We build unmanned carriers to order, each for a single customer, and need a tracked robot chassis as the base for all of them. It is battery-electric, runs on two rubber tracks and is driven by radio over fields, building sites and rubble.

1. Volume: 30 a year.
2. It carries 700 kg and weighs 900 kg itself.
3. Load deck: at least 1,050 x 950 mm clear, no more than 850 mm above the ground. The load is held at the front, the rear and one long side; the other side stays open for loading.
4. It fits our trailer: 2,800 mm long, 1,900 mm wide, 1,000 mm high.
5. 96 V, with 20 kW continuous at the motors. It charges from our existing chargers, which have a 25 A plug with pilot contacts.
6. Four hours between charges, laden, mostly on soft level ground at 3 km/h.
7. 10 km/h on the level.
8. Laden, it climbs a 35 degree bank 8 m long and holds there with the power off.
9. It climbs a 250 mm step, laden and empty.
10. At least 200 mm free under the hull, laden. It turns on the spot within a 3.6 m circle.
11. At top speed, laden, a 30 mm stone must not strike through to the customer's equipment.
12. Electrics to IP55, in mud and rain, in air up to 40 °C.
13. A damaged wheel or its springing can be changed in the field with hand tools.
14. It can be lifted empty by a four-leg sling.
15. An emergency stop within reach of each rear corner, and a sealed CAN and 24 V connection for the customer's equipment.
16. Works cost below EUR 45,000.

# The design

## What a laden bank asks of each track

The brief allows 900 kg, but my weight sum comes to about 975 kg. I therefore size for 1,675 kg laden, or 16.4 kN. On 35 degrees the slope force is 16.4 × sin 35 = 9.4 kN. A sprocket with nine teeth at 90 mm pitch moves the track 810 mm a turn, an effective radius of 129 mm. The slope takes 9.4/2 × 129 = 607 N m a side, and rolling resistance of 5% brings it to about 650.

A laden spot turn scrubs 1.47 m of track. With a friction of 0.7 the moment is 0.7 × 16.4 × 1.47/4 = 4.2 kN m. Over tracks 1.45 m apart that is 2.9 kN each, or 375 N m.

## One gear for 10 km/h and 35 degrees

Two 10 kW servo motors give the 20 kW, each 31.8 N m at 3,000 rpm. A 12:1 planetary reducer turns the sprocket at 250 rpm: 12.15 km/h, with 31.8 × 12 × 0.95 = 360 N m rated and 900 N m peak. A 15:1 reducer would suit the bank better but gives only 9.7 km/h.

So both the bank and the spot turn lie above the rating and below the peak. The drives hold their peak for 10 s, and 8 m at 1 m/s takes 8 s. Larger motors would climb without a time limit, but they add mass and cost. A spring-applied brake of 80 N m on each motor holds 960 N m at the sprocket, against 607. At the rated 360 N m the robot would roll back, so after 9 s above the rating the controller stops it and sets the brakes. Short spells add up to these 9 s until the drives have recovered. It drives on only when the drives can give their peak again. The last second is enough: uphill, the slope alone stops the robot from 1 m/s in 0.2 s.

## Two drives end to end set the hull's width

Motor, reducer, brake and encoder lie in line with the sprocket, 555 mm a side. Two of them with a 39 mm gap give a hull 1,180 mm wide and 1,700 mm over the tracks. Chains would allow a narrower hull, but the trailer has the room, and chains need tensioning.

At peak torque the track pulls with 900/0.129 = 7 kN, 135 mm outside the wall: 0.94 kN m. To spread that into the 3 mm wall, a 12.7 mm doubler lies between two ribs that run from floor to roof. The sprocket shaft has its own housing with two 30210 tapered roller bearings. A spline with play passes only torque to the reducer, which stays free of the track's pull. A keyless locking ring rated at 1,770 N m holds the sprocket.

## Keeping the deck load off the lids

A load on the hull's lids would bend them and open their seals. The deck is therefore a tube frame on four posts, bolted to pads along the hull's upper edges. Each side tube carries half of 700 kg over 1.25 m: 3.43 × 1.25/8 = 0.54 kN m. In a 38.1 mm tube with a 4.76 mm wall that is about 90 MPa, which leaves S355 room for shocks of three times the load. The price is access: the battery hatch lies under the deck.

## Wheels that yield to a stone

Fixed wheels are cheapest, but every stone would lift the hull. Torsion bars in line with the arms' pivots, 280 mm up, would cross below the hull's floor and take ground clearance. I take seven trailing arms a side, 200 mm long, each with a bought coil-over damper, and one fixed wheel pair at the nose. Arms two to seven swing from 58 to 28 degrees below level: 200 × (0.849 − 0.471) = 76 mm at the wheel.

The deck's middle lies 435 mm ahead of the middle of the ground contact, so the payload presses the nose down. The first arm stands higher and takes its share only then. Laden, I estimate that 37 mm of bump travel is left at the first wheel and 44 at the second. The arm plates are 12.7 mm thick, because the track's side thrust bends them in a spot turn.

## A track module that leaves the hull whole

Running gear welded to the hull would inherit its weld distortion. Instead, two 7.94 mm plates 74 mm apart carry arms, rollers and idler, and the whole module slides onto five stubs. The middle stub fits its sleeve with 0.2 mm of play and places the module. The others have 4 mm on the diameter, and shims bring the five shoulders into one plane.

Arms go in from below. With track and wheels off, four screws and two damper pins release one from outside. The idler slides 82 mm on an M16 screw: 30 forward for a stretched track, 52 back to lay one on.

## Weight forward for the step

The gear motors put 2 × 62 kg in the tail, 964 mm behind the middle of the ground contact. I set the 105 kg battery across the nose, 860 mm ahead, and the electronics tray behind it. A battery in the middle would leave the robot tail-heavy on a step. The idler's axle is 352 mm up, so a 250 mm edge meets the track below it.

## Air through a sealed hull

At 20 kW about 4.2 kW stays in the hull as heat. Four fans move an estimated 0.07 m³/s, or 84 W/K, and the skin gives about 42 W/K: a rise of 33 K. Air enters at the nose, so the battery lies in the cool end. The braking resistors have their own fans and blow out through the front cover.

All vents have IP55 filters. The four lids sit on 6 mm sponge, and their skirts stop it at 4 mm. No cable leaves the hull or crosses an arm; clips on two cross bars hold the long runs to the tail.

## Cut, fold and weld at 30 a year

The cost aim decides the hull's material: S235 sheet, laser-cut, folded and welded. Aluminium would save weight but costs more in sheet and welding. Frame, arm and nose plates are laser-cut S355. Pins, stubs and axles are turned.

Road wheels come to 960 a year. Sand casting in A356 suits that: a pattern is cheap, and it asks for draft, fillets and machined seats. A die would not pay. Rollers are turned from bar. Tracks, dampers, bearings, motors and reducers are bought.

## From bare hull to running robot

The side rails go onto the hull last, in a jig with their stubs, so that other seams cannot pull them out of line. After leak test and paint come gear motors, bearing housings, sprockets, modules and tracks. Battery and tray go down through the front hatch, then harness, lids and deck.

## Check against the brief

1. 30 a year: met; nothing needs a press tool or a die.
2. Payload 700 kg: deck tubes met at 90 MPa with the load spread evenly; posts and roof to be load-tested. Mass: missed, about 975 kg against 900. The steel hull is my trade-off for cost. Will the buyer accept 975 kg? If not, hull and lids must be aluminium, at a higher cost, with the steel side rails bolted on: sheet half as thick again weighs about 93 kg instead of 181, which by estimate leaves 887 in all, to be weighed.
3. Deck: met, 1,213 x 1,098 mm between the posts, 751 mm high. Holding the load: missed on the bank. Rails stand at the front, the rear and the right, but a load sliding on 35 degrees pushes the rear one with up to 3.9 kN: 3.9 × 1.1/8 = 0.54 kN m, about 540 MPa in its 28.6 x 1.9 mm tube, against 355. The rails need a stronger tube.
4. Trailer: met, 2,480 x 1,700 x 870 mm with the idler fully forward.
5. 96 V and charging plug: met by rating. 20 kW: missed until the motors' maker confirms them for the tail's air; motors are usually rated for air up to 40 °C, and the tail reaches 73. The 39 mm between the drives leave no room for a larger size, so these must give 10 kW there, or the hull must be widened for longer ones; cooling to be tested.
6. Four hours: to be tested. The battery holds 11.5 kWh and is charged to 80%, which allows 2.3 kW. At 10% rolling resistance the tracks take 1.64 kN × 0.83 m/s = 1.4 kW; with losses and electronics I expect about 2. Once the battery has aged by 13% nothing is left, so its size must allow for that.
7. Speed: met, 12.15 km/h.
8. Bank: torque met for 9 s spells only, after which the controller sets the brakes; grip and heating to be tested. Holding: brake torque met, 960 N m against 607; grip to be tested.
9. Step: to be tested. Empty, I estimate 310 mm; laden, I have not shown 250: that takes a tipping sum first, with the load's height from the buyer.
10. Clearance: met, 225 mm under the drain plugs with every arm at full bump. Turning circle: met, about 3.1 m laden and 3.2 m empty.
11. Stones: 37 mm of travel is left by estimate; damping to be tested.
12. IP55: to be tested. At 40 °C and full power the tail reaches about 73 °C, also to be tested; brakes, encoders and stop contacts there need a rating for it.
13. Field repair: met for the road wheels, the idlers, which come out forward with their slide, and arms two to seven. The first arm also needs idlers, nose wheels and nose bracket off. Met for the inner return rollers too: one must move 35 mm to come off its axle, and the hull's wall leaves 31. With the track off, the hull jacked up and the five disc screws backed out by 10 mm, the module slides out on its stubs, and that leaves 41.
14. Lifting: missed with the deck on. A four-leg sling fits once the deck is off and two eyes are moved to the front pads. Lugs on the front deck posts must replace the two middle eyes, as a sling on today's four, all behind the centre of gravity, would tip the robot; posts, bolts and the M16 rear eyes have to be sized for it, as two diagonal legs may carry the whole weight.
15. Stops and connection: met; both stops and the socket are on the sloped cover at the rear, each stop about 0.45 m from its corner.
16. Cost: not costed; parts and labour have to be priced before release. The steel hull, cast wheels and bought running gear serve it.

The model that follows has no lugs on the posts, no stronger deck rails, no motors, brakes, encoders or stop contacts rated for 73 °C and no aluminium hull; lugs, deck rails, rear eyes, these ratings, the costing and the buyer's answer on 975 kg hold up its release.

design.py (build123d, millimetres) builds the pieces and their assembly, and ends with product, the parts list, where each made piece names the folder of its shop programs. Its other words: bodies: what moves as one, the first standing still; joins: how the copies of a body hold; joints: a tree, each at 0 in the pose drawn; stops: copies that meet at the end of a range; loops: pins that close a linkage; couples: gears, screws, belts and cables; rolls: how it runs on the floor; springs: their two ends; cables: drawn only; order: each copy with the way it comes from, and how far; show: about six seconds of the product at work; along: threaded on before the wire is fixed; carries: the load of its use; yearly: how many are made in a year; spec: the ratings, loads, sizes and flows of such a product; drives: what moves each axis; tools: tool points with their payload. Part 1 of 4:

FILE: design.py
"""Tracked robot chassis: a 900 kg electric carrier on two rubber tracks, with seven sprung arms a side.

x points to the rear, y to the robot's right, z up. The hull is drawn level, without load.
The hull's seams are welded all round. Screws without a locking nut go in with medium threadlocker, which also seals their threads.
Faces that screws clamp in the track frames, on the stubs and at the drives are masked and stay free of paint.
"""

from collections import defaultdict
from functools import cache
from math import acos, asin, atan2, cos, degrees, hypot, pi, radians, sin, sqrt, tan

from build123d import *


# Stock thicknesses
THIN, COVER_T, SHELL_T, PLATE_T, FRAME_T, HEAVY_T, THICK_T = 1.9, 2.28, 3.04, 6.35, 7.94, 12.7, 19.05
LEAD_IN, EDGE = 0.8, 0.5  # chamfers: where pieces go together, and on other turned edges
CUT_PLAY = 0.15  # round a turned piece in a laser-cut hole

# Hull
HULL_FRONT, HULL_REAR, HULL_BOTTOM, HULL_TOP, HULL_HALF = -1175, 1108, 312, 680, 590
RIDGE_X, SLOPE = 867, 20
CHIN = 78  # the bevel under the nose
TAIL_TOP = HULL_TOP - (HULL_REAR - RIDGE_X) * tan(radians(SLOPE))
INNER_HALF = HULL_HALF - SHELL_T
FLOOR_Z = HULL_BOTTOM + SHELL_T
FLOOR_LINE = [(HULL_FRONT, HULL_TOP - SHELL_T), (HULL_FRONT, HULL_BOTTOM + CHIN), (HULL_FRONT + CHIN, HULL_BOTTOM), (HULL_REAR, HULL_BOTTOM)]
TOP_LINE = [(HULL_REAR, TAIL_TOP), (RIDGE_X, HULL_TOP), (HULL_FRONT, HULL_TOP)]
TAIL_FRAME_TOP = TAIL_TOP - SHELL_T
RAIL_Y, RAIL_PAD, RAIL_WEB = 640, 68, 16  # the side rails lie behind the track frames
SILL_X, SILL_TOP, SILL_W = (-1165, 810), 393, 57  # a strip closes the gap between each wall and its rail
SILL_NOSE, SILL_STEP = 14, -1000  # it narrows beside the inner idler
RAIL_TOP = SILL_TOP - THIN
MEMBER, MEMBER_WALL, MEMBER_R = 50.8, 2.3, 4.5  # cross members run through both walls, from side rail to side rail
MEMBER_Z = FLOOR_Z + MEMBER / 2
BED_W, BED_T, BED_X, BED_Y = 31.75, 9.525, (-1050, 370), 440  # rails under battery, tray and cable bars
BED_Z, BED_HOLE = FLOOR_Z + MEMBER + BED_T, 11
DRAINS, DRAIN_D, DRAIN_H = [(-1000, 0), (760, 0)], 31.75, 12
BONDED_SEAL = (12.1, 19, 1.5)  # under the M12 screws that pass through the hull

# Hatches: length along the hull, and the cover screws about the hatch's middle
COVER_HALF, COAMING_W, COAMING_H, COAMING_IN = 545, 25.4, 9.525, 7
GASKET_W, GASKET_EYE, GASKET_T, GASKET_SET = 12, 22, 6, 4
COVER_H = COAMING_H + GASKET_SET + COVER_T  # the skirts land on the hull and set the gasket's squeeze
SCREW_IN = COAMING_IN + COAMING_W / 2
COVER_HOLE = 9  # under flanged heads; the coaming's bars are welded on a template, and may still stray 1.5
WINDOW_IN = COAMING_IN + COAMING_W + 5
HATCH_LENGTH = {"Front": 1340, "Middle": 568, "Slope": 250, "Tail": 266}  # the front one lies under the deck
FRONT_HATCH_X, MIDDLE_HATCH_X, SLOPE_HATCH_U, TAIL_HATCH_Z = -470, 506, 127, 453
CROSS_SCREWS = {"Front": (-490, 0, 490), "Middle": (-490, 0, 490), "Slope": (-490, 0, 490), "Tail": (-460, -230, 0, 230, 460)}
SIDE_SCREWS = {"Front": (-500, -250, 0, 250, 500), "Middle": (), "Slope": (0,), "Tail": (-59, 59)}

# Fittings of the sloped cover, about its middle
STOPS = [(-7, -435), (-7, 435)]
SWITCH_AT, GAUGE_AT, START_AT = (-7, -45), (-7, 155), (-7, 320)
CHARGE_AT, USER_AT = (5, -275), (5, -195)  # sockets under the flap
PANEL_HOLE, CHARGE_HOLE, SWITCH_HOLE, SWITCH_SCREWS = 22.3, 32.3, 57, 56
FLAP_L, FLAP_W, FLAP_H, FLAP_EAR, FLAP_CORNER, FLAP_AT = 140, 200, 16, 5.5, 18, (-72, -235)
MAGNET, MAGNET_AT = (16, 14), (50, -235)  # keeps the flap shut
HINGE_D, HINGE_PIN, HINGE_BORE = 12.7, 4, (3.97, 13)
HINGE_L = FLAP_W - 2 * THIN - 1
PANEL_SEAL_T, PANEL_SEAL_SET = 1.5, 1.2  # the rubber under each fitting
ANTENNA_Y, ANTENNA_Z = -450, 600  # on the nose

# Fittings of the tail cover, about its middle; its x runs downward
VENTS = [(-25, -200), (-25, 200)]
NOSE_VENT_Z = 510  # two more in the nose: the air comes in there, passes battery, drives and motors, and leaves by the tail
TOP_VENT_X, TOP_VENT_Y = -10, 428  # two more in the front cover, between the deck's cross tubes, let out the braking resistors' air
HOOD_L, HOOD_W, HOOD_SCREWS = 160, 200, (104, 168)
HOOD_POST, NOSE_POST = 25, 26  # the nose's sheet is thicker
HOOD_H = HOOD_POST - COVER_T + THIN
VENT_HOLE, VENT_PITCH, VENT_GRID = 8, 11, (12, 10)
FAN, FAN_H, FAN_SCREWS, FAN_HOLE = 120, 38, 105, 114  # one behind each hood of nose and tail
FAN_THREAD, FAN_LEAD = 12, (-FAN / 2, 0, -10)  # tapped from both faces; the lead leaves the frame's edge
FILTER, FILTER_RIM = (152, 160, 18.5), 10  # under the hoods
LEDGE_AT, LEDGE_W, LEDGE_OUT, LEDGE_LIP, LEDGE_ROOT = 68, 700, 44, 14, 28

# Lifting eyes and deck
PAD_W, PAD_L, PAD_Y = 38.1, 72, 568
EYE_PADS_X, EYE_TURNS = (-907, 348, 683), {(348, 1): 70}  # to lift the robot, the deck comes off and the middle eyes move to the front pads
EYE_CUP_D, EYE_CUP_H, EYE_CUP_BORE = 28.575, 11, (18, 8)  # shuts the hull under each eye
POST, POST_WALL, POST_R, POST_TOP, POSTS_X = 38.1, 2.3, 4.5, 870, (-1105, 146)
FOOT_SHIFT, FOOT_BOLT, FOOT_HOLE = 13, 35, 13.5  # the feet are tacked to the posts while they are bolted to the hull
CLAMP_WASHER, DECK_WASHER = (8.4, 24, 2), (10.5, 25, 4)  # ISO 7093, DIN 7349
POST_BASE = HULL_TOP + HEAVY_T + PLATE_T
DECK_TOP, DECK_CROSS_TUBES = 751, 5
SIDE_TUBE, CROSS_TUBE = (POST, 4.76, 7), (POST, 3.175, 5)  # size, wall, corner; 700 kg on the deck bend the side tubes with 90 MPa
DECK_X, DECK_SPAN = sum(POSTS_X) / 2, POSTS_X[1] - POSTS_X[0]
DECK_TUBE_Z = DECK_TOP - THIN - POST / 2
GUARD_D, GUARD_WALL, GUARD_Z = 28.575, 1.9, 843
HANDLE_D, HANDLE_SPAN, HANDLE_OUT, HANDLE_R, HANDLES_X, HANDLES_Y = 9.525, 128, 34, 14.5, 318, 275
COVER_HANDLES_X = 480  # on the front cover, between the deck's cross tubes
VENT_DRILL, VENT_AT = 4, 80  # lets the air out of a welded tube, in a side wall near its end, and is welded shut last

# Track, 250 x 90 x 56
TRACK_Y, TRACK_W, TRACK_PITCH, TRACK_PITCHES = 725, 250, 90, 56
BAND_T, TREAD_H, CORD_DEPTH, HORN_H = 22, 24, 9, 22  # the cords measure 5040 round the wheels as drawn
TOOTH_WINDOW = (52, 24)  # between two steel cores
SLACK_BOW = (527, 539, 500)  # centre and radius of the bow between the last wheel and the sprocket

# Track frame
FRAME_IN = 37
FRAME_OUT = FRAME_IN + FRAME_T
FRAME_FRONT, FRAME_REAR, FRAME_BOTTOM, FRAME_TOP, FRAME_BEVEL, FRAME_CHIN = -1112, 765, 259, 398, 34, 18
PEAKS_X, PEAK_HALF, ROLLER_Z = (-186, 506), 77, 527
PEAK_R, PEAK_SHOULDER = 14, (26, 12)  # behind its roller a peak draws in to an eye, which the track's horns clear by 9
BRACKET_X, BRACKET_HALF, BRACKET_BAR = -824, 62, 14
MUD_X = (FRAME_FRONT, FRAME_REAR - FRAME_BEVEL)  # a strip covers the frame's top; its rear end is open
STUBS = [(-898, 322), (-632, 350), (-147, 350), (346, 350), (630, 322)]
STUB_D, STUB_ROOT, STUB_THREAD = 50.8, 38, 34
PILOT_STUB, PILOT_SEAT, STUB_SEAT = 2, 38.8, 35  # the middle stub places the module; the others may stray 2 in their sleeves
STUB_SHIM, PILOT_SHIM_BORE = (STUB_SEAT + 2 * CUT_PLAY, 50, 1.21), 40  # picked to bring the five shoulders into one plane and the frame in line with the sprocket
STUB_SHOULDER = TRACK_Y - FRAME_OUT - STUB_SHIM[2] - RAIL_Y - HEAVY_T
DISC_D, DISC_T = 60, 7
DISC_BOSS = (STUB_SEAT, 9)  # stiffens the disc
STUB_END = STUB_SHOULDER + STUB_SHIM[2] + 2 * FRAME_OUT - DISC_BOSS[1] - 1
SLEEVE_SPIGOT, SLEEVE_STEP, SLEEVE_BORE = 45, 7.5, 39
PIN_D, PIN_SPIGOT, PIN_THREAD = 25, (20, 1), 26  # a pivot pin's spigots only carry its washers, so it drops out between the plates once its screws are out
PIN_FIT = PIN_D - 0.04  # f7 in the bushes
THRUST_WASHER = (20.2, 42, 1.21)  # clamped between pin and plate; the bush's flange and the wiper run on it
PIN_HALF = FRAME_IN - THRUST_WASHER[2]
NOSE_PIN, SPARE_PIN, TIE_AT, TIE_D, TIE_THREAD = (-1085, 280), (-1026, 293), (-978, 297), 15.875, 20

# Suspension
STATIONS, STATION_PITCH, FIRST_PIVOT_X, PIVOT_Z = 7, 250, -930, 280
PIVOTS = [(FIRST_PIVOT_X + k * STATION_PITCH, PIVOT_Z) for k in range(STATIONS)]
ARM_L, ARM_W, ARM_BOSS, AXLE_BOSS, ARM_HOLE, ARM_HOLES = 200, 42, 26, 24, 20, (52, 88, 124)
ARM_OUT, ARM_T = 34.85, HEAVY_T  # the plates carry the track's side thrust in a turn on the spot
ARM_IN = ARM_OUT - ARM_T
ARM_LUG, LUG_R = (116, 20), 15
SEAT_RELIEF_X, SEAT_RELIEF_R, SEAT_RELIEF_DEPTH = 85, 40, 2  # room for the spring's lower seat when the arm hangs
ARM_ANGLE, FIRST_ARM_ANGLE = degrees(atan2(4, 3)), 41  # below level; the first arm has a shorter damper, and hangs on its end until the load comes
ARM_ANGLES = [FIRST_ARM_ANGLE] + [ARM_ANGLE] * (STATIONS - 1)
BUMP_ANGLE, DROOP = ARM_ANGLE - 25, {FIRST_ARM_ANGLE: 0, ARM_ANGLE: 5}  # 76 of travel; with 700 kg on the deck the first wheel keeps 37 of it, the second 44
SHOCK_TOP, SPARE_HOLE = (150, 51), (105, 62)
TUBE_D, BUSH_D, BUSH_L, BUSH_FLANGE, BUSH_FLANGE_T = 41.275, 28, 21.5, 35, 1.5  # pivot tube and its bushes
WIPER = (BUSH_FLANGE, 2)  # an O-ring round each flange keeps the mud from the bush
TUBE_L = 2 * (PIN_HALF - BUSH_FLANGE_T - 0.1)
EYE_D, EYE_W, SPACER_D, SPACER_NOSE, SPACER_BORE = 20, 24, 25.4, 16, 10.2  # the damper's lower eye
TRUNNION, TRUNNION_BORE, TRUNNION_COLLAR = 15, 10.2, (20, 2)  # a hollow pin, pushed in from outside each plate and screwed to the damper's head
TRUNNION_BUSH = (TRUNNION, 17, 9, 23, 1)  # ISO 3547, pressed into the plate: bore, outside, length, flange and its thickness
COLLAR_RING, COLLAR_GAP, HEAD_RING = (TRUNNION, 2), 1.6, (TRUNNION_BUSH[3], 1.5)  # an O-ring at each end keeps the mud from that bush
HEAD_D, HEAD_HALF, HEAD_SOCKET, HEAD_THREAD = 28, FRAME_IN - TRUNNION_BUSH[4] - 0.2, 7, 13  # the damper's head has a socket and an M10 thread in each end
DAMPER_D, DAMPER_BORE, DAMPER_L, DAMPER_GLAND, ROD_D, PISTON_H = 30, 25, 70, 8, 10, 7
SPRING_D, TOP_SEAT, LOW_SEAT, SEAT_T = 68, 17, 19.5, 3.5
SPRINGS = {FIRST_ARM_ANGLE: (10, 5.5), ARM_ANGLE: (9, 6)}  # wire, and coils of which 1.5 are dead

# Wheels; heights are measured from a wheel's inner face
WHEEL_IN, WHEEL_D, IDLER_D, WHEEL_W, RIM_T, WEB_T, DISH = 62, 150, 172, 50, 6, 9, 3
HUB_D, HUB_H, RIBS, RIB_T, RIB_H, DRAFT, CAST_R, RIM_EDGE = 78, 38, 4, 5, 26, 3, 3.5, 1.5
WHEEL_BEARING, WHEEL_BEARING_Z = (25, 52, 20.6), 15  # double-row ball bearing 3205
AXLE_D, AXLE_THREAD, RELIEF_W = 31.75, 12.5, 2.5
WHEEL_NUT, ROLLER_NUT = (25, 1.5, 38, 10.5), (20, 1, 32, 9.6)  # GUK: thread, pitch, outside, height
WHEEL_SEAL, ROLLER_SEAL, MUD_LIP = (AXLE_D, 44.45, 6.35), (25.4, 34.93, 4.78), 2.5  # behind each bearing, guarded by a lip of the hub
CAP_D, CAP_T, CAP_PCD, CAP_DOME, CAP_H, IDLER_CAP_H, CAP_ROOM = 76, 5, 65, 46, 15, 13, (40.5, 11)
ROLLER_D, ROLLER_W, ROLLER_RECESS, ROLLER_HUB_H = 92, 42, 80, 27
ROLLER_BEARING, ROLLER_BEARING_Z = (20, 42, 16), 8  # double-row ball bearing 3004
ROLLER_AXLE_D, ROLLER_THREAD = ROLLER_SEAL[0], 11
RETURN_HOLE, RETURN_SPACER_BORE = 20.5, 20.1  # each nut clamps bearing, spacer and frame plate against the return axle's shoulder
ROLLER_CAP_D, ROLLER_CAP_H, ROLLER_PCD, ROLLER_CAP_ROOM = 68, 11, 54, (34, 9)
CAP_SCREWS, CAP_THREAD = 4, 13  # the caps go on with flange sealant
NOSE_SADDLE = (16.5, 70)  # half width and direction: the nose roller's axle is welded into an open saddle; the track's horns clear it by 15 and the axle by 10
NOSE_ARCH = (-1000, 232)  # its crown leaves the horns room when a step's edge pushes the track in by 35
NOSE_WHEEL, NOSE_ROLLER, IDLER = (-938, 195), (-1061, 204), (-1147, 352)

# Tensioner
TENSION = (-30, 52)  # forward, it takes up 50 of a stretched track; back, it lets a new one on
FORK_TIP, FORK_HALF = IDLER[0] + TENSION[0] - 6, 27  # the frame plates guide the axle behind the idlers
CLAMP_X, CLAMP_PITCH = -1045, 40
CHEEK_H, CHEEK_REAR = 64, -1030
CHEEK_OUT, CHEEK_IN = FRAME_IN - 0.05, FRAME_IN - 1.55  # the slide is clamped to the outer plate and stands clear of the inner one
BRIDGE_H, BRIDGE_W, BRIDGE_SHIFT = 50.8, CHEEK_OUT + CHEEK_IN - 2 * HEAVY_T, (CHEEK_OUT - CHEEK_IN) / 2
BLOCK_X, BLOCK_T, BLOCK_BORE, BLOCK_SCREWS, BLOCK_THREAD = -942, 25.4, 12, 26, 17
KEY_WINDOW = (-967, 18, 54)
PUSHER_AF, PUSHER_HEAD, PUSHER_L, PUSHER_PILOT = 19.05, 20, 103, (11.9, 30)
E_CLIP = (9, 18.5, 1.1)  # DIN 6799: groove, outside, thickness

# Sprocket and drive; distances along the axis are measured from the robot's middle plane
SPROCKET, TEETH, ROOT_R, TIP_R, TOOTH_ROOT_W, TOOTH_TIP_W, SPROCKET_TURN = (919, 425), 9, 120, 149, 44, 20, 14
SPROCKET_PCD, SPROCKET_HOLES, SPROCKET_HOLE, SPROCKET_SMALL_HOLE = 186, 6, 32, 9
SPROCKET_HUB_D, SPROCKET_FLANGE, HUB_FROM, HUB_TO = 100, 114.3, 703, 780
LOCK_D, LOCK_W, LOCK_PAIRS, LOCK_PAIR_ANGLE, LOCK_HEAD = 80, 20, 6, 24, 8  # keyless locking ring 50 x 80 x 20
SHAFT_D, SHAFT_COLLAR, SHAFT_NECK, SHAFT_FROM = 50, 60, 37.5, 512
SPLINE_MODULE, SPLINE_TEETH, SPLINE_ANGLE, SPLINE_SHIFT = 2.5, 16, 20, 0.8  # JIS D 2001 45 x 16 x 2.5; 42 MPa on its flanks when the brake bites
SPLINE_TIP, SPLINE_ROOT, SPLINE_HUB, SPLINE_TO = 44.5, 37.75, (45, 40), 555
SPLINE_PLAY = 0.2  # greased; it lets the reducer stand 0.25 degrees out of line on the welded wall
TAPER_BEARING, CONE_W, CUP_W, TAPER_AT = (50, 90, 21.75), 20, 17, (578, 662.25)  # tapered roller bearings 30210
HOUSING_D, HOUSING_PILOT, HOUSING_FROM, HOUSING_TO, HOUSING_LIP = 120, 110, 570, 688, 82
FLANGE_D, FLANGE_T, FLANGE_PCD, FLANGE_SCREWS = 190, 16, 150, 8
HOLD_PCD, HOLD_POCKET, HOLD_THREAD = 140, (16, 2.5), 16  # two M8 screws keep the gear motor on the wall while the bearing unit is off
O_RING, O_GROOVE = (170, 3), (4.2, 2.3)  # outside the flange's screws
COVER_RING, COVER_RING_SEAT = (89.5, 2), 2.75  # in the housing's chamfer
SHIM = (70, 89.9, 0.5)  # DIN 988, picked to leave the bearings 0.05 of end float
SEAL_COVER_T, SEAL, SEAL_PCD, SEAL_SCREWS = 13, (60, 80, 8), 105, 6
DOUBLER_HALF = 110  # round the flange, and down to the floor
WALL_RIB_W, WALL_RIB_T = 38.1, 9.525  # one from floor to roof at each edge of the doubler; at the peak torque the wall bears 60 MPa
WALL_RIBS_X = [SPROCKET[0] + s * (DOUBLER_HALF + WALL_RIB_T / 2) for s in (-1, 1)]
REDUCER_FACE = INNER_HALF - HEAVY_T
REDUCER_L, RATIO = 175, 12
MOTOR_RPM, RATED_TORQUE, PEAK_TORQUE = 3000, 360, 900  # the motor gives 31.8 N m, 80 at the peak; the reducer passes 95%
MOTOR_FACE = REDUCER_FACE - REDUCER_L
MOTOR, MOTOR_L, MOTOR_FLANGE_T, MOTOR_PILOT, MOTOR_PCD, MOTOR_SHAFT = 180, 280, 18, 114.3, 200, 35  # 180 servo flange
MOTOR_BOX = (100, 130, 45, 88)  # terminal box: length, width, height, distance behind the flange
BRAKE_D, BRAKE_L, BRAKE_PCD, TAIL_SHAFT, ENCODER_D, ENCODER_L, ENCODER_PCD = 160, 70, 140, 25, 60, 30, 76
RELEASE_L, RELEASE_AT = 60, 12  # the brake's hand release stands under the sloped cover
ENCODER_SHAFT, ENCODER_FLAT, ENCODER_HUB = 12, 1, 20
SADDLE_W, SADDLE_HALF = 110, 380
MOTOR_PAD, MOTOR_PAD_SET, MOTOR_PADS_Y = (96, 12, 6), 5, (150, 350)
SADDLE_H = SPROCKET[1] - MOTOR / 2 - FLOOR_Z - MOTOR_PAD_SET

# Electrics
# the battery lies across the nose and the tray behind it: they bring the centre of gravity ahead of the middle, to tip the robot over a step
BATTERY, BATTERY_X, BATTERY_FOOT, BATTERY_BOLTS = (380, 840, 250), -905, 6, (-130, 130)
TRAY, TRAY_X, TRAY_BOLTS = (446, 960), -455, (-135, 135)
TRAY_Z = BED_Z + PLATE_T
BOARD, BOARD_AT, BOARD_SCREWS, BOARD_POST = (110, 190, 1.6), (140, 116), (100, 90), 16
# units on the tray: places about its middle, pitch of their screws, thread, height of their feet
UNITS = {
    "Servo drive": ([(95, -311), (95, 311)], (216, 156), 6, 10),
    "Contactor": ([(60, -31)], (0, 68), 5, 6),
    "Branch fuse": ([(45, 70)], (0, 66), 5, 6),
    "Precharge unit": ([(-20, 65)], (0, 76), 5, 6),
    "Negative bar": ([(-150, 80)], (0, 140), 5, 6),
    "Fuse holder": ([(-105, -72)], (136, 0), 5, 6),
    "Drive fuse": ([(-55, -180), (-55, 180)], (96, 0), 5, 6),
    "Charge relay": ([(-150, -280)], (0, 106), 5, 6),
    "Converter": ([(-140, 318)], (80, 186), 5, 6),
    "Receiver": ([(-130, -400)], (76, 0), 5, 6),
}
# a braking resistor stands under each top vent, in a jacket of its fan's size: the fan draws from the hull and blows straight out
RESISTOR_H, RESISTOR_FLANGE_T, RESISTOR_FOOT, RESISTOR_SCREWS, RESISTOR_MOUNT = 190, 2, (196, 110, 3), (170, 80), -105
RESISTOR_BOX, RESISTOR_GLANDS = (90, 30, 90), {"power": (-85, 24), "control": (-40, 14)}  # terminal box; height and diameter of its glands
RESISTOR_TOP = HULL_TOP + COAMING_H
HANGER_W, HANGER_H, HANGER_OUT = 210, 120, INNER_HALF - TOP_VENT_Y - FAN / 2 - RESISTOR_FOOT[2]
CLINCH_NUT = (6, 8.7, 0.9, 11, 4)  # thread, shank and its length, body and its height
# two cable bars lie on the bed rails; their clips carry the leads from the tray to the tail
BAR, BARS_X = (2 * BED_Y + BED_W, 25.4, HEAVY_T), (-40, 300)
HEAVY_CABLE, RESISTOR_CABLE, PHASE_CABLE, LIGHT_CABLE = 18, 14, 12, 6
CLIPS = {
    "stops": -390, "left U": -353, "left V": -311, "left W": -269, "charge": -232, "user": -195, "left fan": -168, "left encoder": -141, "left brake": -114,
    "switch in": -72, "switch out": -31, "right brake": 80, "right encoder": 110, "gauge": 155, "right fan": 200, "start": 230, "right U": 269, "right V": 311, "right W": 353,
}
CLIP_SIZES = {name: HEAVY_CABLE if "switch" in name else PHASE_CABLE if name[-1] in "UVW" or name == "charge" else LIGHT_CABLE for name in CLIPS}
CLIP_W, CLIP_WALL, CLIP_TAB, CLIP_REACH = 12, 2.2, 1.6, 7
WALL_LUGS_X = (-1000, -750)  # carry the antenna's cable along the left wall
# latching sockets of the controller board; only leads that do the same job share a kind and a size
SOCKETS = {
    "supply": (42, 76), "right brake": (42, 57), "nose fans": (42, 26), "stops": (42, 6), "tail fans": (42, -12), "precharge": (42, -32), "contactor": (42, -58), "left brake": (42, -79),
    "right drive": (-43, 78), "gauge": (-43, 59), "start": (-43, 26), "battery": (-43, 9), "user": (-43, -9), "charge": (-43, -29), "receiver": (-43, -59), "left drive": (-43, -79),
    "resistors": (0, -58),
}

LOW = (Align.CENTER, Align.CENTER, Align.MIN)
HIGH = (Align.CENTER, Align.CENTER, Align.MAX)


# ---------------------------------------------------------------- sketches and derived sizes


def polar(centre, length, angle):
    return (centre[0] + length * cos(radians(angle)), centre[1] + length * sin(radians(angle)))


def ring_of(pcd, count, start=0):
    return [polar((0, 0), pcd / 2, start + 360 * k / count) for k in range(count)]


def corners(length, width):
    return sorted({(i * length / 2 + 0.0, j * width / 2 + 0.0) for i in (-1, 1) for j in (-1, 1)})


def about(centre, points):
    return [(centre[0] + x, centre[1] + y) for x, y in points]


def tangent_angle(a, b):
    """Direction of the outward normal on the run from circle a to circle b, going anticlockwise."""
    return degrees(atan2(b[1] - a[1], b[0] - a[0]) - acos((a[2] - b[2]) / hypot(b[0] - a[0], b[1] - a[1]))) % 360


def wrapped(circles, grow=0):
    """The face inside a band drawn tight round circles (x, y, r), listed anticlockwise."""
    normals = [tangent_angle(a, b) for a, b in zip(circles, circles[1:] + circles[:1])]
    with BuildSketch() as face:
        with BuildLine():
            for k, wheel in enumerate(circles):
                after, r = circles[(k + 1) % len(circles)], wheel[2] + grow
                wrap = (normals[k] - normals[k - 1]) % 360
                ThreePointArc(*(polar(wheel, r, normals[k - 1] + wrap * f) for f in (0, 0.5, 1)))
                Line(polar(wheel, r, normals[k]), polar(after, after[2] + grow, normals[k]))
        make_face()
    return face.sketch


def half_section(*points):
    """Half the section of a round piece, from (diameter, height) points."""
    with BuildSketch(Plane.XZ) as section:
        with BuildLine():
            Polyline(*((d / 2, z) for d, z in points), close=True)
        make_face()
    return section.sketch


def folded(line, t, plane=Plane.XZ):
    """Section of a sheet whose outside follows the line, turning left; the inner radius is one thickness."""
    ways = [(Vector(b) - Vector(a)).normalized() for a, b in zip(line, line[1:])]
    inward = [Vector(-w.Y, w.X) for w in ways]
    inner = [Vector(p) + (m + n) * (t / (1 + m.dot(n))) for p, m, n in zip(line, inward[:1] + inward, inward + inward[-1:])]
    with BuildSketch(plane) as section:
        with BuildLine():
            FilletPolyline(*line, radius=2 * t)
            FilletPolyline(*inner, radius=t)
            Line(line[0], inner[0])
            Line(line[-1], inner[-1])
        make_face()
    return section.sketch


def channel(width, height):
    return [(width / 2, 0), (width / 2, height), (-width / 2, height), (-width / 2, 0)]


def square_tube(size, wall, r):
    with BuildSketch() as section:
        RectangleRounded(size, size, r)
        RectangleRounded(size - 2 * wall, size - 2 * wall, r - wall, mode=Mode.SUBTRACT)
    return section.sketch


def drilled(d, depth, point=0.18):
    """A blind hole with the drill's point, running down from z = 0."""
    with BuildPart() as hole:
        revolve(half_section((0, 0), (d, 0), (d, -depth), (0, -depth - point * d)), Axis.Z)
    return hole.part


COARSE = {3: 0.5, 4: 0.7, 5: 0.8, 6: 1, 8: 1.25, 10: 1.5, 12: 1.75, 16: 2}
CLEARANCE = {3: 3.4, 4: 4.5, 5: 5.5, 6: 6.6, 8: 9, 10: 10.5, 12: 13.5, 16: 16.5}


def tap_drill(d):
    return round(d - COARSE[d] + 0.01, 1)


def drill_depth(d, thread):
    return thread + 2.5 * COARSE[d]


@cache
def tapped(d, thread):
    """A blind tapped hole running down from z = 0."""
    with BuildPart() as hole:
        add(drilled(tap_drill(d), drill_depth(d, thread)))
        Cylinder(d / 2, thread, align=HIGH)
    return hole.part


def hatch_screws(hatch):
    along = HATCH_LENGTH[hatch] / 2 - SCREW_IN
    return [(s * along, y) for s in (-1, 1) for y in CROSS_SCREWS[hatch]] + [(x, s * (COVER_HALF - SCREW_IN)) for s in (-1, 1) for x in SIDE_SCREWS[hatch]]


def hatch_window(hatch):
    with BuildSketch() as window:
        RectangleRounded(HATCH_LENGTH[hatch] - 2 * WINDOW_IN, 2 * (COVER_HALF - WINDOW_IN), 12)
    return window.sketch


SLOPE_FACE = Pos(RIDGE_X, 0, HULL_TOP) * Rot(0, SLOPE, 0)
HATCH_AT = {
    "Front": Pos(FRONT_HATCH_X, 0, HULL_TOP),
    "Middle": Pos(MIDDLE_HATCH_X, 0, HULL_TOP),
    "Slope": SLOPE_FACE * Pos(SLOPE_HATCH_U, 0, 0),
    "Tail": Pos(HULL_REAR, 0, TAIL_HATCH_Z) * Rot(0, 90, 0),
}
NOSE_FACE = Pos(HULL_FRONT, 0, NOSE_VENT_Z) * Rot(0, -90, 0) * Rot(0, 0, 180)
TOP_FACE = Pos(TOP_VENT_X, 0, HULL_TOP + COVER_H) * Rot(0, 0, 90)
TOP_VENTS = corners(2 * TOP_VENT_Y, 0)
EYE_PADS = [(x, s * PAD_Y) for x in EYE_PADS_X for s in (-1, 1)]
FLANGE_HOLES, HOLD_HOLES = ring_of(FLANGE_PCD, FLANGE_SCREWS, 180 / FLANGE_SCREWS), ring_of(HOLD_PCD, 2)
BED_HOLES = [BATTERY_X + x for x in BATTERY_BOLTS] + [TRAY_X + x for x in TRAY_BOLTS] + list(BARS_X)
CROSS_BAR_L = 2 * (COVER_HALF - COAMING_IN)
ROAD_WHEELS = [polar(p, ARM_L, -a) for p, a in zip(PIVOTS, ARM_ANGLES)]
TOP_ROLLERS = [(x, ROLLER_Z) for x in (BRACKET_X, *PEAKS_X)]
ROLLER_RUN, WHEEL_RUN = ROLLER_D / 2 - 1, WHEEL_D / 2 - 1  # rollers and road wheels press into the rubber
TRACK_RUN = [
    (*SPROCKET, ROOT_R), (*TOP_ROLLERS[-1], ROLLER_RUN), (*TOP_ROLLERS[0], ROLLER_RUN), (*IDLER, IDLER_D / 2), (*NOSE_ROLLER, ROLLER_RUN),
    (*NOSE_WHEEL, WHEEL_RUN), (*ROAD_WHEELS[0], WHEEL_RUN), (*ROAD_WHEELS[1], WHEEL_RUN), (*ROAD_WHEELS[-1], WHEEL_RUN), SLACK_BOW,
]


def side_bar_length(hatch):
    return HATCH_LENGTH[hatch] - 2 * (COAMING_IN + COAMING_W)


def shock_foot(angle):
    """The damper's lower eye, from the arm's pivot."""
    return polar(polar((0, 0), ARM_LUG[0], -angle), ARM_LUG[1], 90 - angle)


def shock_length(angle):
    return hypot(*(a - b for a, b in zip(SHOCK_TOP, shock_foot(angle))))


def track_pitches():
    """A frame on the track's inner face at each half pitch, the first one on a sprocket tooth: x along the track, z outward."""
    normals = [tangent_angle(a, b) for a, b in zip(TRACK_RUN, TRACK_RUN[1:] + TRACK_RUN[:1])]
    legs = []
    for k, (wheel, after) in enumerate(zip(TRACK_RUN, TRACK_RUN[1:] + TRACK_RUN[:1])):
        wrap = (normals[k] - normals[k - 1]) % 360
        legs.append((radians(wrap) * (wheel[2] + CORD_DEPTH), wheel, normals[k - 1], wrap))
        legs.append((sqrt((after[0] - wheel[0]) ** 2 + (after[1] - wheel[1]) ** 2 - (after[2] - wheel[2]) ** 2), wheel, normals[k], 0))
    cord = sum(leg[0] for leg in legs)
    start = radians((SPROCKET_TURN - normals[-1]) % 360) * (ROOT_R + CORD_DEPTH)
    frames = []
    for k in range(2 * TRACK_PITCHES):
        run = (start + k * cord / (2 * TRACK_PITCHES)) % cord
        for length, wheel, normal, wrap in legs:
            if run <= length:
                break
            run -= length
        normal += wrap * run / length
        x, z = polar(polar(wheel, wheel[2], normal), 0 if wrap else run, normal + 90)
        frames.append(Pos(x, 0, z) * Rot(0, 90 - normal, 0))
    return frames


# ---------------------------------------------------------------- hull


def drive_holes(hold_d):
    with BuildSketch() as holes:
        Circle(HOUSING_PILOT / 2 + 0.25)
        with Locations(*FLANGE_HOLES):
            Circle(CLEARANCE[12] / 2)
        with Locations(*HOLD_HOLES):
            Circle(hold_d / 2)
    return holes.sketch


FAN_HOLES = [p for vent in VENTS for p in about(vent, corners(FAN_SCREWS, FAN_SCREWS))]
HOOD_POSTS, TOP_POSTS = ([p for vent in vents for p in about(vent, corners(*HOOD_SCREWS))] for vents in (VENTS, TOP_VENTS))
HOOD_POST_D = 7.1  # M5 clinch standoffs
VENT_HOLES = [(*p, FAN_HOLE) for p in VENTS] + [(*p, CLEARANCE[4]) for p in FAN_HOLES] + [(*p, HOOD_POST_D) for p in HOOD_POSTS]


@cache
def make_hull_side():
    with BuildPart() as side:
        with BuildSketch():
            Polygon(*FLOOR_LINE[1:], *TOP_LINE, align=None)
            with Locations(SPROCKET):
                add(drive_holes(HOLD_POCKET[0]), mode=Mode.SUBTRACT)
            with Locations(*((x, MEMBER_Z + CUT_PLAY) for x, _ in STUBS)):
                RectangleRounded(MEMBER + 2 * CUT_PLAY, MEMBER + 2 * CUT_PLAY, MEMBER_R, mode=Mode.SUBTRACT)
        extrude(amount=SHELL_T)
    return side.part


@cache
def make_hull_floor():
    with BuildPart() as floor:
        extrude(folded(FLOOR_LINE, SHELL_T), INNER_HALF, both=True)
        with Locations(*((x, y, HULL_BOTTOM) for x, y in DRAINS)):
            Cylinder(CLEARANCE[12] / 2, SHELL_T, align=LOW, mode=Mode.SUBTRACT)
        with BuildSketch(Plane.YZ.offset(HULL_FRONT)):
            with Locations((ANTENNA_Y, ANTENNA_Z)):
                Circle(PANEL_HOLE / 2)
            for down, y, d in VENT_HOLES:
                with Locations((y, NOSE_VENT_Z - down)):
                    Circle(d / 2)
        extrude(amount=SHELL_T, mode=Mode.SUBTRACT)
    return floor.part


@cache
def make_hull_top():
    with BuildPart() as top:
        extrude(folded(TOP_LINE, SHELL_T), INNER_HALF, both=True)
        for hatch in ("Front", "Middle", "Slope"):
            extrude(HATCH_AT[hatch] * hatch_window(hatch), 2 * SHELL_T, both=True, mode=Mode.SUBTRACT)
        with Locations(*((x, y, HULL_TOP) for x, y in EYE_PADS)):
            Cylinder(CLEARANCE[16] / 2, SHELL_T, align=HIGH, mode=Mode.SUBTRACT)
    return top.part


@cache
def make_tail_frame():
    with BuildPart() as frame:
        with BuildSketch():
            with Locations((TAIL_HATCH_Z - (TAIL_FRAME_TOP + FLOOR_Z) / 2, 0)):
                Rectangle(TAIL_FRAME_TOP - FLOOR_Z, 2 * INNER_HALF)
            add(hatch_window("Tail"), mode=Mode.SUBTRACT)
        extrude(amount=SHELL_T)
    return frame.part


@cache
def make_side_rail():
    """A pad under each stub, which the end of a cross member backs. The web that joins them lies above the screws of arms and dampers."""
    with BuildPart() as rail:
        with BuildSketch() as outline:
            with Locations((SILL_STEP, RAIL_TOP)):
                Rectangle(SILL_X[1] - SILL_STEP, RAIL_WEB, align=(Align.MIN, Align.MAX))
            with Locations(*((x, RAIL_TOP) for x, _ in STUBS)):
                Rectangle(RAIL_PAD, RAIL_TOP - MEMBER_Z + RAIL_PAD / 2, align=(Align.CENTER, Align.MAX))
            fillet(outline.vertices().filter_by(lambda corner: corner.Y < RAIL_TOP - 1), 8)
            with Locations(*STUBS):
                Circle(RAIL_PAD / 2 - 2)
                Circle(STUB_ROOT / 2 + CUT_PLAY, mode=Mode.SUBTRACT)
        extrude(amount=HEAVY_T)
    return rail.part


@cache
def make_sill():
    """Its straight edge lies on the hull's wall."""
    front, rear = SILL_X
    with BuildPart() as sill:
        with BuildSketch():
            Polygon((front, 0), (rear, 0), (rear, SILL_W), (SILL_STEP, SILL_W), (SILL_STEP, SILL_NOSE), (front, SILL_NOSE), align=None)
        extrude(amount=THIN)
    return sill.part


STUB_SPIGOT = [(STUB_ROOT - 6, 1 - HEAVY_T), (STUB_ROOT, 4 - HEAVY_T), (STUB_ROOT, 0), (STUB_D, 0)]


def stub_nose(seat):
    return [(seat - 4, STUB_END), (seat, STUB_END - 2), (seat, STUB_SHOULDER), (STUB_D, STUB_SHOULDER)]


def stub(seat):
    with BuildPart() as peg:
        revolve(half_section((0, STUB_SPIGOT[0][1]), *STUB_SPIGOT, *reversed(stub_nose(seat)), (0, STUB_END)), Axis.Z)
        with Locations((0, 0, STUB_END)):
            add(tapped(16, STUB_THREAD), mode=Mode.SUBTRACT)
    return peg.part


@cache
def make_stub():
    return stub(STUB_SEAT)


@cache
def make_pilot_stub():
    return stub(PILOT_SEAT)


def vented_tube(size, wall, r, length):
    with BuildPart() as tube:
        extrude(square_tube(size, wall, r), length)
        with Locations(Pos(size / 2, 0, VENT_AT) * Rot(0, 90, 0)):
            Cylinder(VENT_DRILL / 2, 2 * wall, align=HIGH, mode=Mode.SUBTRACT)
    return tube.part


@cache
def make_cross_member():
    return vented_tube(MEMBER, MEMBER_WALL, MEMBER_R, 2 * RAIL_Y)


def tapped_bar(length, width, height, thread, holes):
    """A flat bar along x, tapped through."""
    with BuildPart() as bar:
        Box(length, width, height, align=LOW)
        if holes:
            with Locations(*((x, 0, height) for x in holes)):
                Hole(thread / 2)
    return bar.part


@cache
def make_bed_rail():
    return tapped_bar(BED_X[1] - BED_X[0], BED_W, BED_T, 10, [x - sum(BED_X) / 2 for x in BED_HOLES])


@cache
def make_top_cross_bar():
    return tapped_bar(CROSS_BAR_L, COAMING_W, COAMING_H, 6, CROSS_SCREWS["Front"])


@cache
def make_tail_cross_bar():
    return tapped_bar(CROSS_BAR_L, COAMING_W, COAMING_H, 6, CROSS_SCREWS["Tail"])


def side_bar(hatch):
    return tapped_bar(side_bar_length(hatch), COAMING_W, COAMING_H, 6, SIDE_SCREWS[hatch])


@cache
def make_front_side_bar():
    return side_bar("Front")


@cache
def make_middle_side_bar():
    return side_bar("Middle")


@cache
def make_slope_side_bar():
    return side_bar("Slope")


@cache
def make_tail_side_bar():
    return side_bar("Tail")


@cache
def make_eye_pad():
    return tapped_bar(PAD_L, PAD_W, THICK_T, 16, [0])


@cache
def make_eye_cup():
    with BuildPart() as cup:
        Cylinder(EYE_CUP_D / 2, EYE_CUP_H, align=HIGH)
        Cylinder(EYE_CUP_BORE[0] / 2, EYE_CUP_BORE[1], align=HIGH, mode=Mode.SUBTRACT)
    return cup.part


@cache
def make_wall_lug():
    return tapped_bar(COAMING_W, COAMING_W, COAMING_H, 5, [0])


@cache
def make_deck_pad():
    return tapped_bar(PAD_L, PAD_W, HEAVY_T, 10, [FOOT_BOLT - FOOT_SHIFT])


@cache
def make_drain_boss():
    with BuildPart() as boss:
        Cylinder(DRAIN_D / 2, DRAIN_H, align=LOW)
        Hole(12 / 2)
    return boss.part


@cache
def make_drive_doubler():
    with BuildPart() as doubler:
        with BuildSketch():
            with Locations((0, DOUBLER_HALF)):
                Rectangle(2 * DOUBLER_HALF, SPROCKET[1] + DOUBLER_HALF - FLOOR_Z, align=(Align.CENTER, Align.MAX))
            add(drive_holes(CLEARANCE[8]), mode=Mode.SUBTRACT)
        extrude(amount=HEAVY_T)
    return doubler.part


FRONT_RIB_L = HULL_TOP - SHELL_T - FLOOR_Z
REAR_RIB_L = HULL_TOP - SHELL_T / cos(radians(SLOPE)) - (WALL_RIBS_X[1] - RIDGE_X) * tan(radians(SLOPE)) - FLOOR_Z


def wall_rib(length, mitre):
    """Flat bar that stands on the floor; its top is cut to the roof."""
    half, drop = WALL_RIB_T / 2, WALL_RIB_T / 2 * tan(radians(mitre))
    with BuildPart() as rib:
        with BuildSketch(Plane.XZ):
            Polygon((-half, 0), (half, 0), (half, length - drop), (-half, length + drop), align=None)
        extrude(amount=WALL_RIB_W / 2, both=True)
    return rib.part


@cache
def make_front_rib():
    return wall_rib(FRONT_RIB_L, 0)


@cache
def make_rear_rib():
    return wall_rib(REAR_RIB_L, SLOPE)


@cache
def make_resistor_hanger():
    """A channel whose legs are welded to the wall; the air passes behind it."""
    with BuildPart() as hanger:
        extrude(folded(channel(HANGER_W, HANGER_OUT), COVER_T), HANGER_H / 2, both=True)
        with Locations(*((x, y, HANGER_OUT) for x, y in corners(*RESISTOR_SCREWS))):
            Hole(CLINCH_NUT[1] / 2)
    return hanger.part


@cache
def make_motor_saddle():
    with BuildPart() as saddle:
        extrude(folded(channel(SADDLE_W, SADDLE_H), COVER_T), SADDLE_HALF, both=True)
    return saddle.part


@cache
def make_motor_pad():
    with BuildPart() as pad:
        with BuildSketch():
            RectangleRounded(*MOTOR_PAD[:2], 2)
        extrude(amount=MOTOR_PAD[2])
    return pad.part


# ---------------------------------------------------------------- covers


def pan(length, width, height, t):
    """A sheet with four skirts folded down to z = 0 and open corners."""
    with BuildPart() as sheet:
        extrude(folded(channel(length, height), t), width / 2 - 2 * t, both=True)
        extrude(folded(channel(width, height), t, Plane.YZ), length / 2 - 2 * t, both=True)
    return sheet.part


def cover_holes(hatch):
    """Every hole of a cover, as (x, y, diameter)."""
    holes = [(*p, COVER_HOLE) for p in hatch_screws(hatch)]
    if hatch == "Front":
        holes += [(TOP_VENT_X - FRONT_HATCH_X - y, x, d) for spots, d in ((TOP_VENTS, FAN_HOLE), (TOP_POSTS, HOOD_POST_D)) for x, y in spots]
    if hatch == "Slope":
        holes += [(*p, PANEL_HOLE) for p in (*STOPS, GAUGE_AT, START_AT, USER_AT)] + [(*CHARGE_AT, CHARGE_HOLE), (*SWITCH_AT, SWITCH_HOLE)]
        holes += [(*p, CLEARANCE[4]) for p in (*about(SWITCH_AT, corners(SWITCH_SCREWS, SWITCH_SCREWS)), MAGNET_AT)]
    return holes + VENT_HOLES * (hatch == "Tail")


def cover(hatch):
    with BuildPart() as lid:
        add(pan(HATCH_LENGTH[hatch], 2 * COVER_HALF, COVER_H, COVER_T))
        with BuildSketch(Plane.XY.offset(COVER_H)):
            for x, y, d in cover_holes(hatch):
                with Locations((x, y)):
                    Circle(d / 2)
        extrude(amount=-COVER_T, mode=Mode.SUBTRACT)
    return lid.part


def gasket(hatch):
    length, width = HATCH_LENGTH[hatch] - 2 * SCREW_IN, 2 * (COVER_HALF - SCREW_IN)
    with BuildPart() as sponge:
        with BuildSketch():
            RectangleRounded(length + GASKET_W, width + GASKET_W, GASKET_W)
            RectangleRounded(length - GASKET_W, width - GASKET_W, 3, mode=Mode.SUBTRACT)
            with Locations(*hatch_screws(hatch)):
                Circle(GASKET_EYE / 2)
                Circle(5.8 / 2, mode=Mode.SUBTRACT)  # grips the M6 screw and seals round it
        extrude(amount=GASKET_T)
    return sponge.part


@cache
def make_front_cover():
    return cover("Front")


@cache
def make_middle_cover():
    return cover("Middle")


@cache
def make_slope_cover():
    return cover("Slope")


@cache
def make_tail_cover():
    return cover("Tail")


@cache
def make_front_gasket():
    return gasket("Front")


@cache
def make_middle_gasket():
    return gasket("Middle")


@cache
def make_slope_gasket():
    return gasket("Slope")


@cache
def make_tail_gasket():
    return gasket("Tail")


def hood_holes():
    rows, columns = VENT_GRID
    grid = [((i - (rows - 1) / 2) * VENT_PITCH, (j - (columns - 1) / 2) * VENT_PITCH, VENT_HOLE) for i in range(rows) for j in range(columns)]
    return grid + [(*p, CLEARANCE[5]) for p in corners(*HOOD_SCREWS)]


@cache
def make_vent_hood():
    with BuildPart() as hood:
        add(pan(HOOD_L, HOOD_W, HOOD_H, THIN))
        with BuildSketch(Plane.XY.offset(HOOD_H)):
            for x, y, d in hood_holes():
                with Locations((x, y)):
                    Circle(d / 2)
        extrude(amount=-THIN, mode=Mode.SUBTRACT)
    return hood.part


@cache
def make_filter_gasket():
    length, width, _ = FILTER
    with BuildPart() as sponge:  # self-adhesive; the hood presses the filter onto it, and one more seals each braking resistor to the front cover
        with BuildSketch():
            RectangleRounded(length, width, 5)
            RectangleRounded(length - 2 * FILTER_RIM, width - 2 * FILTER_RIM, 3, mode=Mode.SUBTRACT)
        extrude(amount=GASKET_T)
    return sponge.part


LEDGE_LINE = [(LEDGE_LIP, LEDGE_OUT), (0, LEDGE_OUT), (0, 0)]


@cache
def make_tail_ledge():
    with BuildPart() as ledge:
        extrude(folded(LEDGE_LINE, COVER_T), LEDGE_W / 2, both=True)
    return ledge.part


@cache
def make_ledge_end():
    with BuildPart() as end:
        with BuildSketch() as outline:
            Polygon((0, 0), (LEDGE_ROOT, 0), (LEDGE_LIP, LEDGE_OUT), (0, LEDGE_OUT), align=None)
            fillet(outline.vertices().group_by(Axis.Y)[-1], 2 * COVER_T)
        extrude(amount=COVER_T)
    return end.part

@cache
def make_socket_flap():
    """About its hinge line, on the cover's face. Its top ends over the hinge, so that it swings past upright and stays open."""
    lift = HINGE_D / 2 - FLAP_EAR
    with BuildPart() as flap:
        with BuildSketch(Plane.XY.offset(FLAP_H)) as top:
            Rectangle(FLAP_L - 2 * THIN, FLAP_W - 4 * THIN, align=(Align.MIN, Align.CENTER))
            chamfer(top.vertices().group_by(Axis.X)[-1], FLAP_CORNER - 2 * THIN)
        extrude(amount=-THIN)
        skirts = [(y, z or lift) for y, z in channel(FLAP_W, FLAP_H)]
        extrude(folded(skirts, THIN, Plane.YZ), FLAP_L - FLAP_CORNER, dir=(1, 0, 0))
        with Locations(*((0, s * (FLAP_W - THIN) / 2, HINGE_D / 2) for s in (-1, 1))):
            Cylinder(FLAP_EAR, THIN, rotation=(90, 0, 0))
        extrude(folded([(FLAP_L, 0), (FLAP_L, FLAP_H), (FLAP_L - FLAP_CORNER, FLAP_H)], THIN), FLAP_W / 2 - FLAP_CORNER, both=True)
        with Locations((0, 0, HINGE_D / 2)):
            Cylinder(HINGE_PIN / 2 + 0.1, FLAP_W, rotation=(90, 0, 0), mode=Mode.SUBTRACT)
    return flap.part


@cache
def make_hinge_bar():
    with BuildPart() as bar:
        Cylinder(HINGE_D / 2, HINGE_L)
        with Locations(Pos(0, 0, HINGE_L / 2), Rot(180, 0, 0) * Pos(0, 0, HINGE_L / 2)):
            add(drilled(*HINGE_BORE, 0.29), mode=Mode.SUBTRACT)
    return bar.part


# ---------------------------------------------------------------- deck


POST_L = POST_TOP - COVER_T - POST_BASE
DECK_SIDE_L, DECK_CROSS_L = DECK_SPAN - POST, 2 * PAD_Y - POST


@cache
def make_deck_post():
    return vented_tube(POST, POST_WALL, POST_R, POST_L)


@cache
def make_deck_side_tube():
    return vented_tube(*SIDE_TUBE, DECK_SIDE_L)


@cache
def make_deck_cross_tube():
    return vented_tube(*CROSS_TUBE, DECK_CROSS_L)


@cache
def make_post_cap():
    with BuildPart() as cap:
        with BuildSketch():
            RectangleRounded(POST, POST, POST_R)
        extrude(amount=COVER_T)
    return cap.part


@cache
def make_post_foot():
    with BuildPart() as foot:
        with BuildSketch():
            RectangleRounded(PAD_L, PAD_W, 3)
            with Locations((FOOT_BOLT - FOOT_SHIFT, 0)):
                Circle(FOOT_HOLE / 2, mode=Mode.SUBTRACT)
        extrude(amount=PLATE_T)
    return foot.part


@cache
def make_deck_plate():
    with BuildPart() as plate:
        with BuildSketch():
            Rectangle(DECK_SPAN + POST - POST_R, 2 * PAD_Y + POST - POST_R)
            with Locations(*corners(DECK_SPAN, 2 * PAD_Y)):
                Rectangle(POST + 1, POST + 1, mode=Mode.SUBTRACT)
        extrude(amount=THIN)
    return plate.part


def guard_rail(length):
    with BuildPart() as rail:
        with BuildSketch():
            Circle(GUARD_D / 2)
            Circle(GUARD_D / 2 - GUARD_WALL, mode=Mode.SUBTRACT)
        extrude(amount=length)
        with Locations(Pos(GUARD_D / 2, 0, VENT_AT) * Rot(0, 90, 0)):
            Cylinder(VENT_DRILL / 2, 2 * GUARD_WALL, align=HIGH, mode=Mode.SUBTRACT)
    return rail.part


@cache
def make_side_guard():
    return guard_rail(DECK_SIDE_L)


@cache
def make_end_guard():
    return guard_rail(DECK_CROSS_L)


@cache
def make_handle():
    with BuildPart() as handle:
        with BuildLine() as path:
            FilletPolyline(*channel(HANDLE_SPAN, HANDLE_OUT), radius=HANDLE_R)
        with BuildSketch(Plane.XZ):
            with Locations((HANDLE_SPAN / 2, 0)):
                Circle(HANDLE_D / 2)
        sweep(path=path.line)
    return handle.part


# ---------------------------------------------------------------- track frame


def peak(x, base, half):
    """A triangle that carries a return roller's axle."""
    neck, shoulder = PEAK_SHOULDER[0], ROLLER_Z - PEAK_SHOULDER[1]
    lean = tangent_angle((x + neck, shoulder, 0), (x, ROLLER_Z, PEAK_R))
    with BuildSketch() as outline:
        with BuildLine():
            Polyline(polar((x, ROLLER_Z), PEAK_R, 180 - lean), (x - neck, shoulder), (x - half, base), (x + half, base), (x + neck, shoulder), polar((x, ROLLER_Z), PEAK_R, lean))
            ThreePointArc(*(polar((x, ROLLER_Z), PEAK_R, a) for a in (lean, 90, 180 - lean)))
        make_face()
        with Locations((x, ROLLER_Z)):
            Circle(RETURN_HOLE / 2, mode=Mode.SUBTRACT)
    return outline.sketch


CLAMP_SCREWS = [(CLAMP_X, IDLER[1] + s * CLAMP_PITCH / 2) for s in (-1, 1)]
BLOCK_HOLES = [(BLOCK_X, IDLER[1] + s * BLOCK_SCREWS / 2) for s in (-1, 1)]
SHOCK_TOPS = about(SHOCK_TOP, PIVOTS)


@cache
def make_frame_plate():
    travel, shift = TENSION[1] - TENSION[0], sum(TENSION) / 2
    fork = [(FORK_TIP, IDLER[1] + FORK_HALF), (FORK_TIP, IDLER[1] - FORK_HALF), (FRAME_FRONT, 2 * IDLER[1] - FRAME_TOP)]
    chin = [(FRAME_FRONT, FRAME_BOTTOM + FRAME_CHIN), (FRAME_FRONT + FRAME_CHIN, FRAME_BOTTOM)]
    rear = [(MUD_X[1], FRAME_BOTTOM), (FRAME_REAR, FRAME_BOTTOM + FRAME_BEVEL), (FRAME_REAR, FRAME_TOP - FRAME_BEVEL), (MUD_X[1], FRAME_TOP)]
    with BuildPart() as plate:
        with BuildSketch() as outline:
            Polygon(*chin, *rear, (FRAME_FRONT, FRAME_TOP), *fork, align=None)
            fillet(outline.vertices(), 2 * SHELL_T)
            for x in PEAKS_X:
                add(peak(x, FRAME_TOP, PEAK_HALF))
            for x, _ in PIVOTS:
                Polygon((x - 26, FRAME_BOTTOM), (x - 12, FRAME_BOTTOM - 11), (x + 12, FRAME_BOTTOM - 11), (x + 26, FRAME_BOTTOM), align=None)
            with Locations(*PIVOTS, NOSE_PIN, SPARE_PIN):
                Circle(16 / 2 + CUT_PLAY, mode=Mode.SUBTRACT)
            with Locations(*SHOCK_TOPS):
                Circle(TRUNNION_BUSH[1] / 2, mode=Mode.SUBTRACT)
            with Locations(*about(SPARE_HOLE, PIVOTS), TIE_AT):
                Circle(CLEARANCE[10] / 2, mode=Mode.SUBTRACT)
            with Locations(*STUBS):
                Circle(SLEEVE_SPIGOT / 2 + CUT_PLAY, mode=Mode.SUBTRACT)
            with Locations(*BLOCK_HOLES):
                Circle(CLEARANCE[8] / 2, mode=Mode.SUBTRACT)
            with Locations(*about((shift, 0), CLAMP_SCREWS)):
                SlotCenterToCenter(travel + 0.3, 8.3, mode=Mode.SUBTRACT)
            with Locations((IDLER[0] + TENSION[0], IDLER[1])):
                SlotCenterToCenter(2 * (travel + 1), AXLE_D + 0.5, mode=Mode.SUBTRACT)
            with Locations((KEY_WINDOW[0], IDLER[1])):
                RectangleRounded(*KEY_WINDOW[1:], 4, mode=Mode.SUBTRACT)
        extrude(amount=FRAME_T)
    return plate.part


@cache
def make_mud_strip():
    with BuildPart() as strip:
        Box(MUD_X[1] - MUD_X[0], 2 * FRAME_IN, SHELL_T, align=LOW)
    return strip.part


@cache
def make_roller_bracket():
    low, high = FRAME_TOP + BRACKET_BAR, ROLLER_Z - 42
    with BuildPart() as bracket:
        with BuildSketch():
            add(peak(BRACKET_X, FRAME_TOP, BRACKET_HALF))
            with BuildSketch(mode=Mode.SUBTRACT) as windows:
                for s in (-1, 1):
                    bar = BRACKET_X + s * BRACKET_BAR / 2
                    Polygon(*[(bar, low), (bar + s * 38, low), (bar + s * 13, high), (bar, high)][::s], align=None)
                fillet(windows.vertices(), 4)
        extrude(amount=FRAME_T)
    return bracket.part


@cache
def make_nose_plate():
    (pin_x, pin_z), (pivot_x, pivot_z) = NOSE_PIN, PIVOTS[0]
    front_tip, rear_tip = (polar(NOSE_ROLLER, NOSE_SADDLE[0], NOSE_SADDLE[1] + s * 90) for s in (1, -1))
    knee = polar(NOSE_WHEEL, AXLE_BOSS - 2, 180)
    with BuildPart() as plate:
        with BuildSketch() as outline:
            Polygon((pin_x + 4, 246), (pivot_x + 24, 246), (pivot_x + 24, 270), (pin_x + 4, 270), align=None)
            add(wrapped([(pin_x, pin_z, 19), (pin_x + 4, 265, 19)]))  # its round corner leaves the track's horns 32 of room
            add(wrapped([(pivot_x, pivot_z, 19), (pivot_x - 24, 256, 10), (*NOSE_WHEEL, AXLE_BOSS), (pivot_x + 4, 256, 18)]))
            with BuildLine():  # the web behind the wheels
                Polyline(knee, (pivot_x - 24, 260), (NOSE_ROLLER[0] + 4, 260), front_tip, rear_tip)
                ThreePointArc(rear_tip, NOSE_ARCH, knee)
            make_face()
            fillet(outline.vertices().sort_by_distance((NOSE_ROLLER[0], 246))[0], 6)
            with Locations(NOSE_PIN, PIVOTS[0]):
                Circle(CLEARANCE[16] / 2, mode=Mode.SUBTRACT)
            with Locations(NOSE_WHEEL):
                Circle(AXLE_D / 2 + CUT_PLAY, mode=Mode.SUBTRACT)
            with Locations(NOSE_ROLLER):
                Circle(ROLLER_AXLE_D / 2 + CUT_PLAY, mode=Mode.SUBTRACT)
        extrude(amount=PLATE_T)
    return plate.part


SLEEVE_END = FRAME_IN + SLEEVE_STEP
SLEEVE_OUTSIDE = [(SLEEVE_SPIGOT - 2 * LEAD_IN, SLEEVE_END), (SLEEVE_SPIGOT, SLEEVE_END - LEAD_IN), (SLEEVE_SPIGOT, FRAME_IN), (STUB_D, FRAME_IN)]
SLEEVE_MOUTH = [(SLEEVE_BORE + 2 * LEAD_IN, SLEEVE_END), (SLEEVE_BORE, SLEEVE_END - LEAD_IN)]


@cache
def make_frame_sleeve():
    half = [*reversed(SLEEVE_OUTSIDE), *SLEEVE_MOUTH]
    with BuildPart() as sleeve:
        revolve(half_section(*half, *((d, -z) for d, z in reversed(half))), Axis.Z)
    return sleeve.part


DISC_RIM = [(DISC_D - 2 * LEAD_IN, DISC_T), (DISC_D, DISC_T - LEAD_IN), (DISC_D, 0)]
DISC_BACK = [(DISC_BOSS[0] - 2 * LEAD_IN, -DISC_BOSS[1]), (DISC_BOSS[0], LEAD_IN - DISC_BOSS[1]), (DISC_BOSS[0], 0)]


@cache
def make_clamp_disc():
    with BuildPart() as disc:
        revolve(half_section((0, DISC_T), *DISC_RIM, *reversed(DISC_BACK), (0, -DISC_BOSS[1])), Axis.Z)
        Hole(CLEARANCE[16] / 2)
    return disc.part


PIN_END = PIN_HALF + PIN_SPIGOT[1]
PIN_OUTSIDE = [(PIN_SPIGOT[0] - 0.6, PIN_END), (PIN_SPIGOT[0], PIN_END - 0.3), (PIN_SPIGOT[0], PIN_HALF), (PIN_FIT - 0.6, PIN_HALF), (PIN_FIT, PIN_HALF - 0.3)]
TIE_OUTSIDE = [(TIE_D - 2 * EDGE, FRAME_IN), (TIE_D, FRAME_IN - EDGE)]


def tapped_pin(outside, thread, depth):
    """Spans two plates, with a screw in each end."""
    end = outside[0][1]
    with BuildPart() as pin:
        revolve(half_section((0, end), *outside, *((d, -z) for d, z in reversed(outside)), (0, -end)), Axis.Z)
        with Locations(Pos(0, 0, end), Rot(180, 0, 0) * Pos(0, 0, end)):
            add(tapped(thread, depth), mode=Mode.SUBTRACT)
    return pin.part


@cache
def make_pivot_pin():
    return tapped_pin(PIN_OUTSIDE, 16, PIN_THREAD)


def cut_ring(bore, d, t):
    with BuildPart() as washer:
        with BuildSketch():
            Circle(d / 2)
            Circle(bore / 2, mode=Mode.SUBTRACT)
        extrude(amount=t)
    return washer.part


@cache
def make_thrust_washer():
    return cut_ring(*THRUST_WASHER)
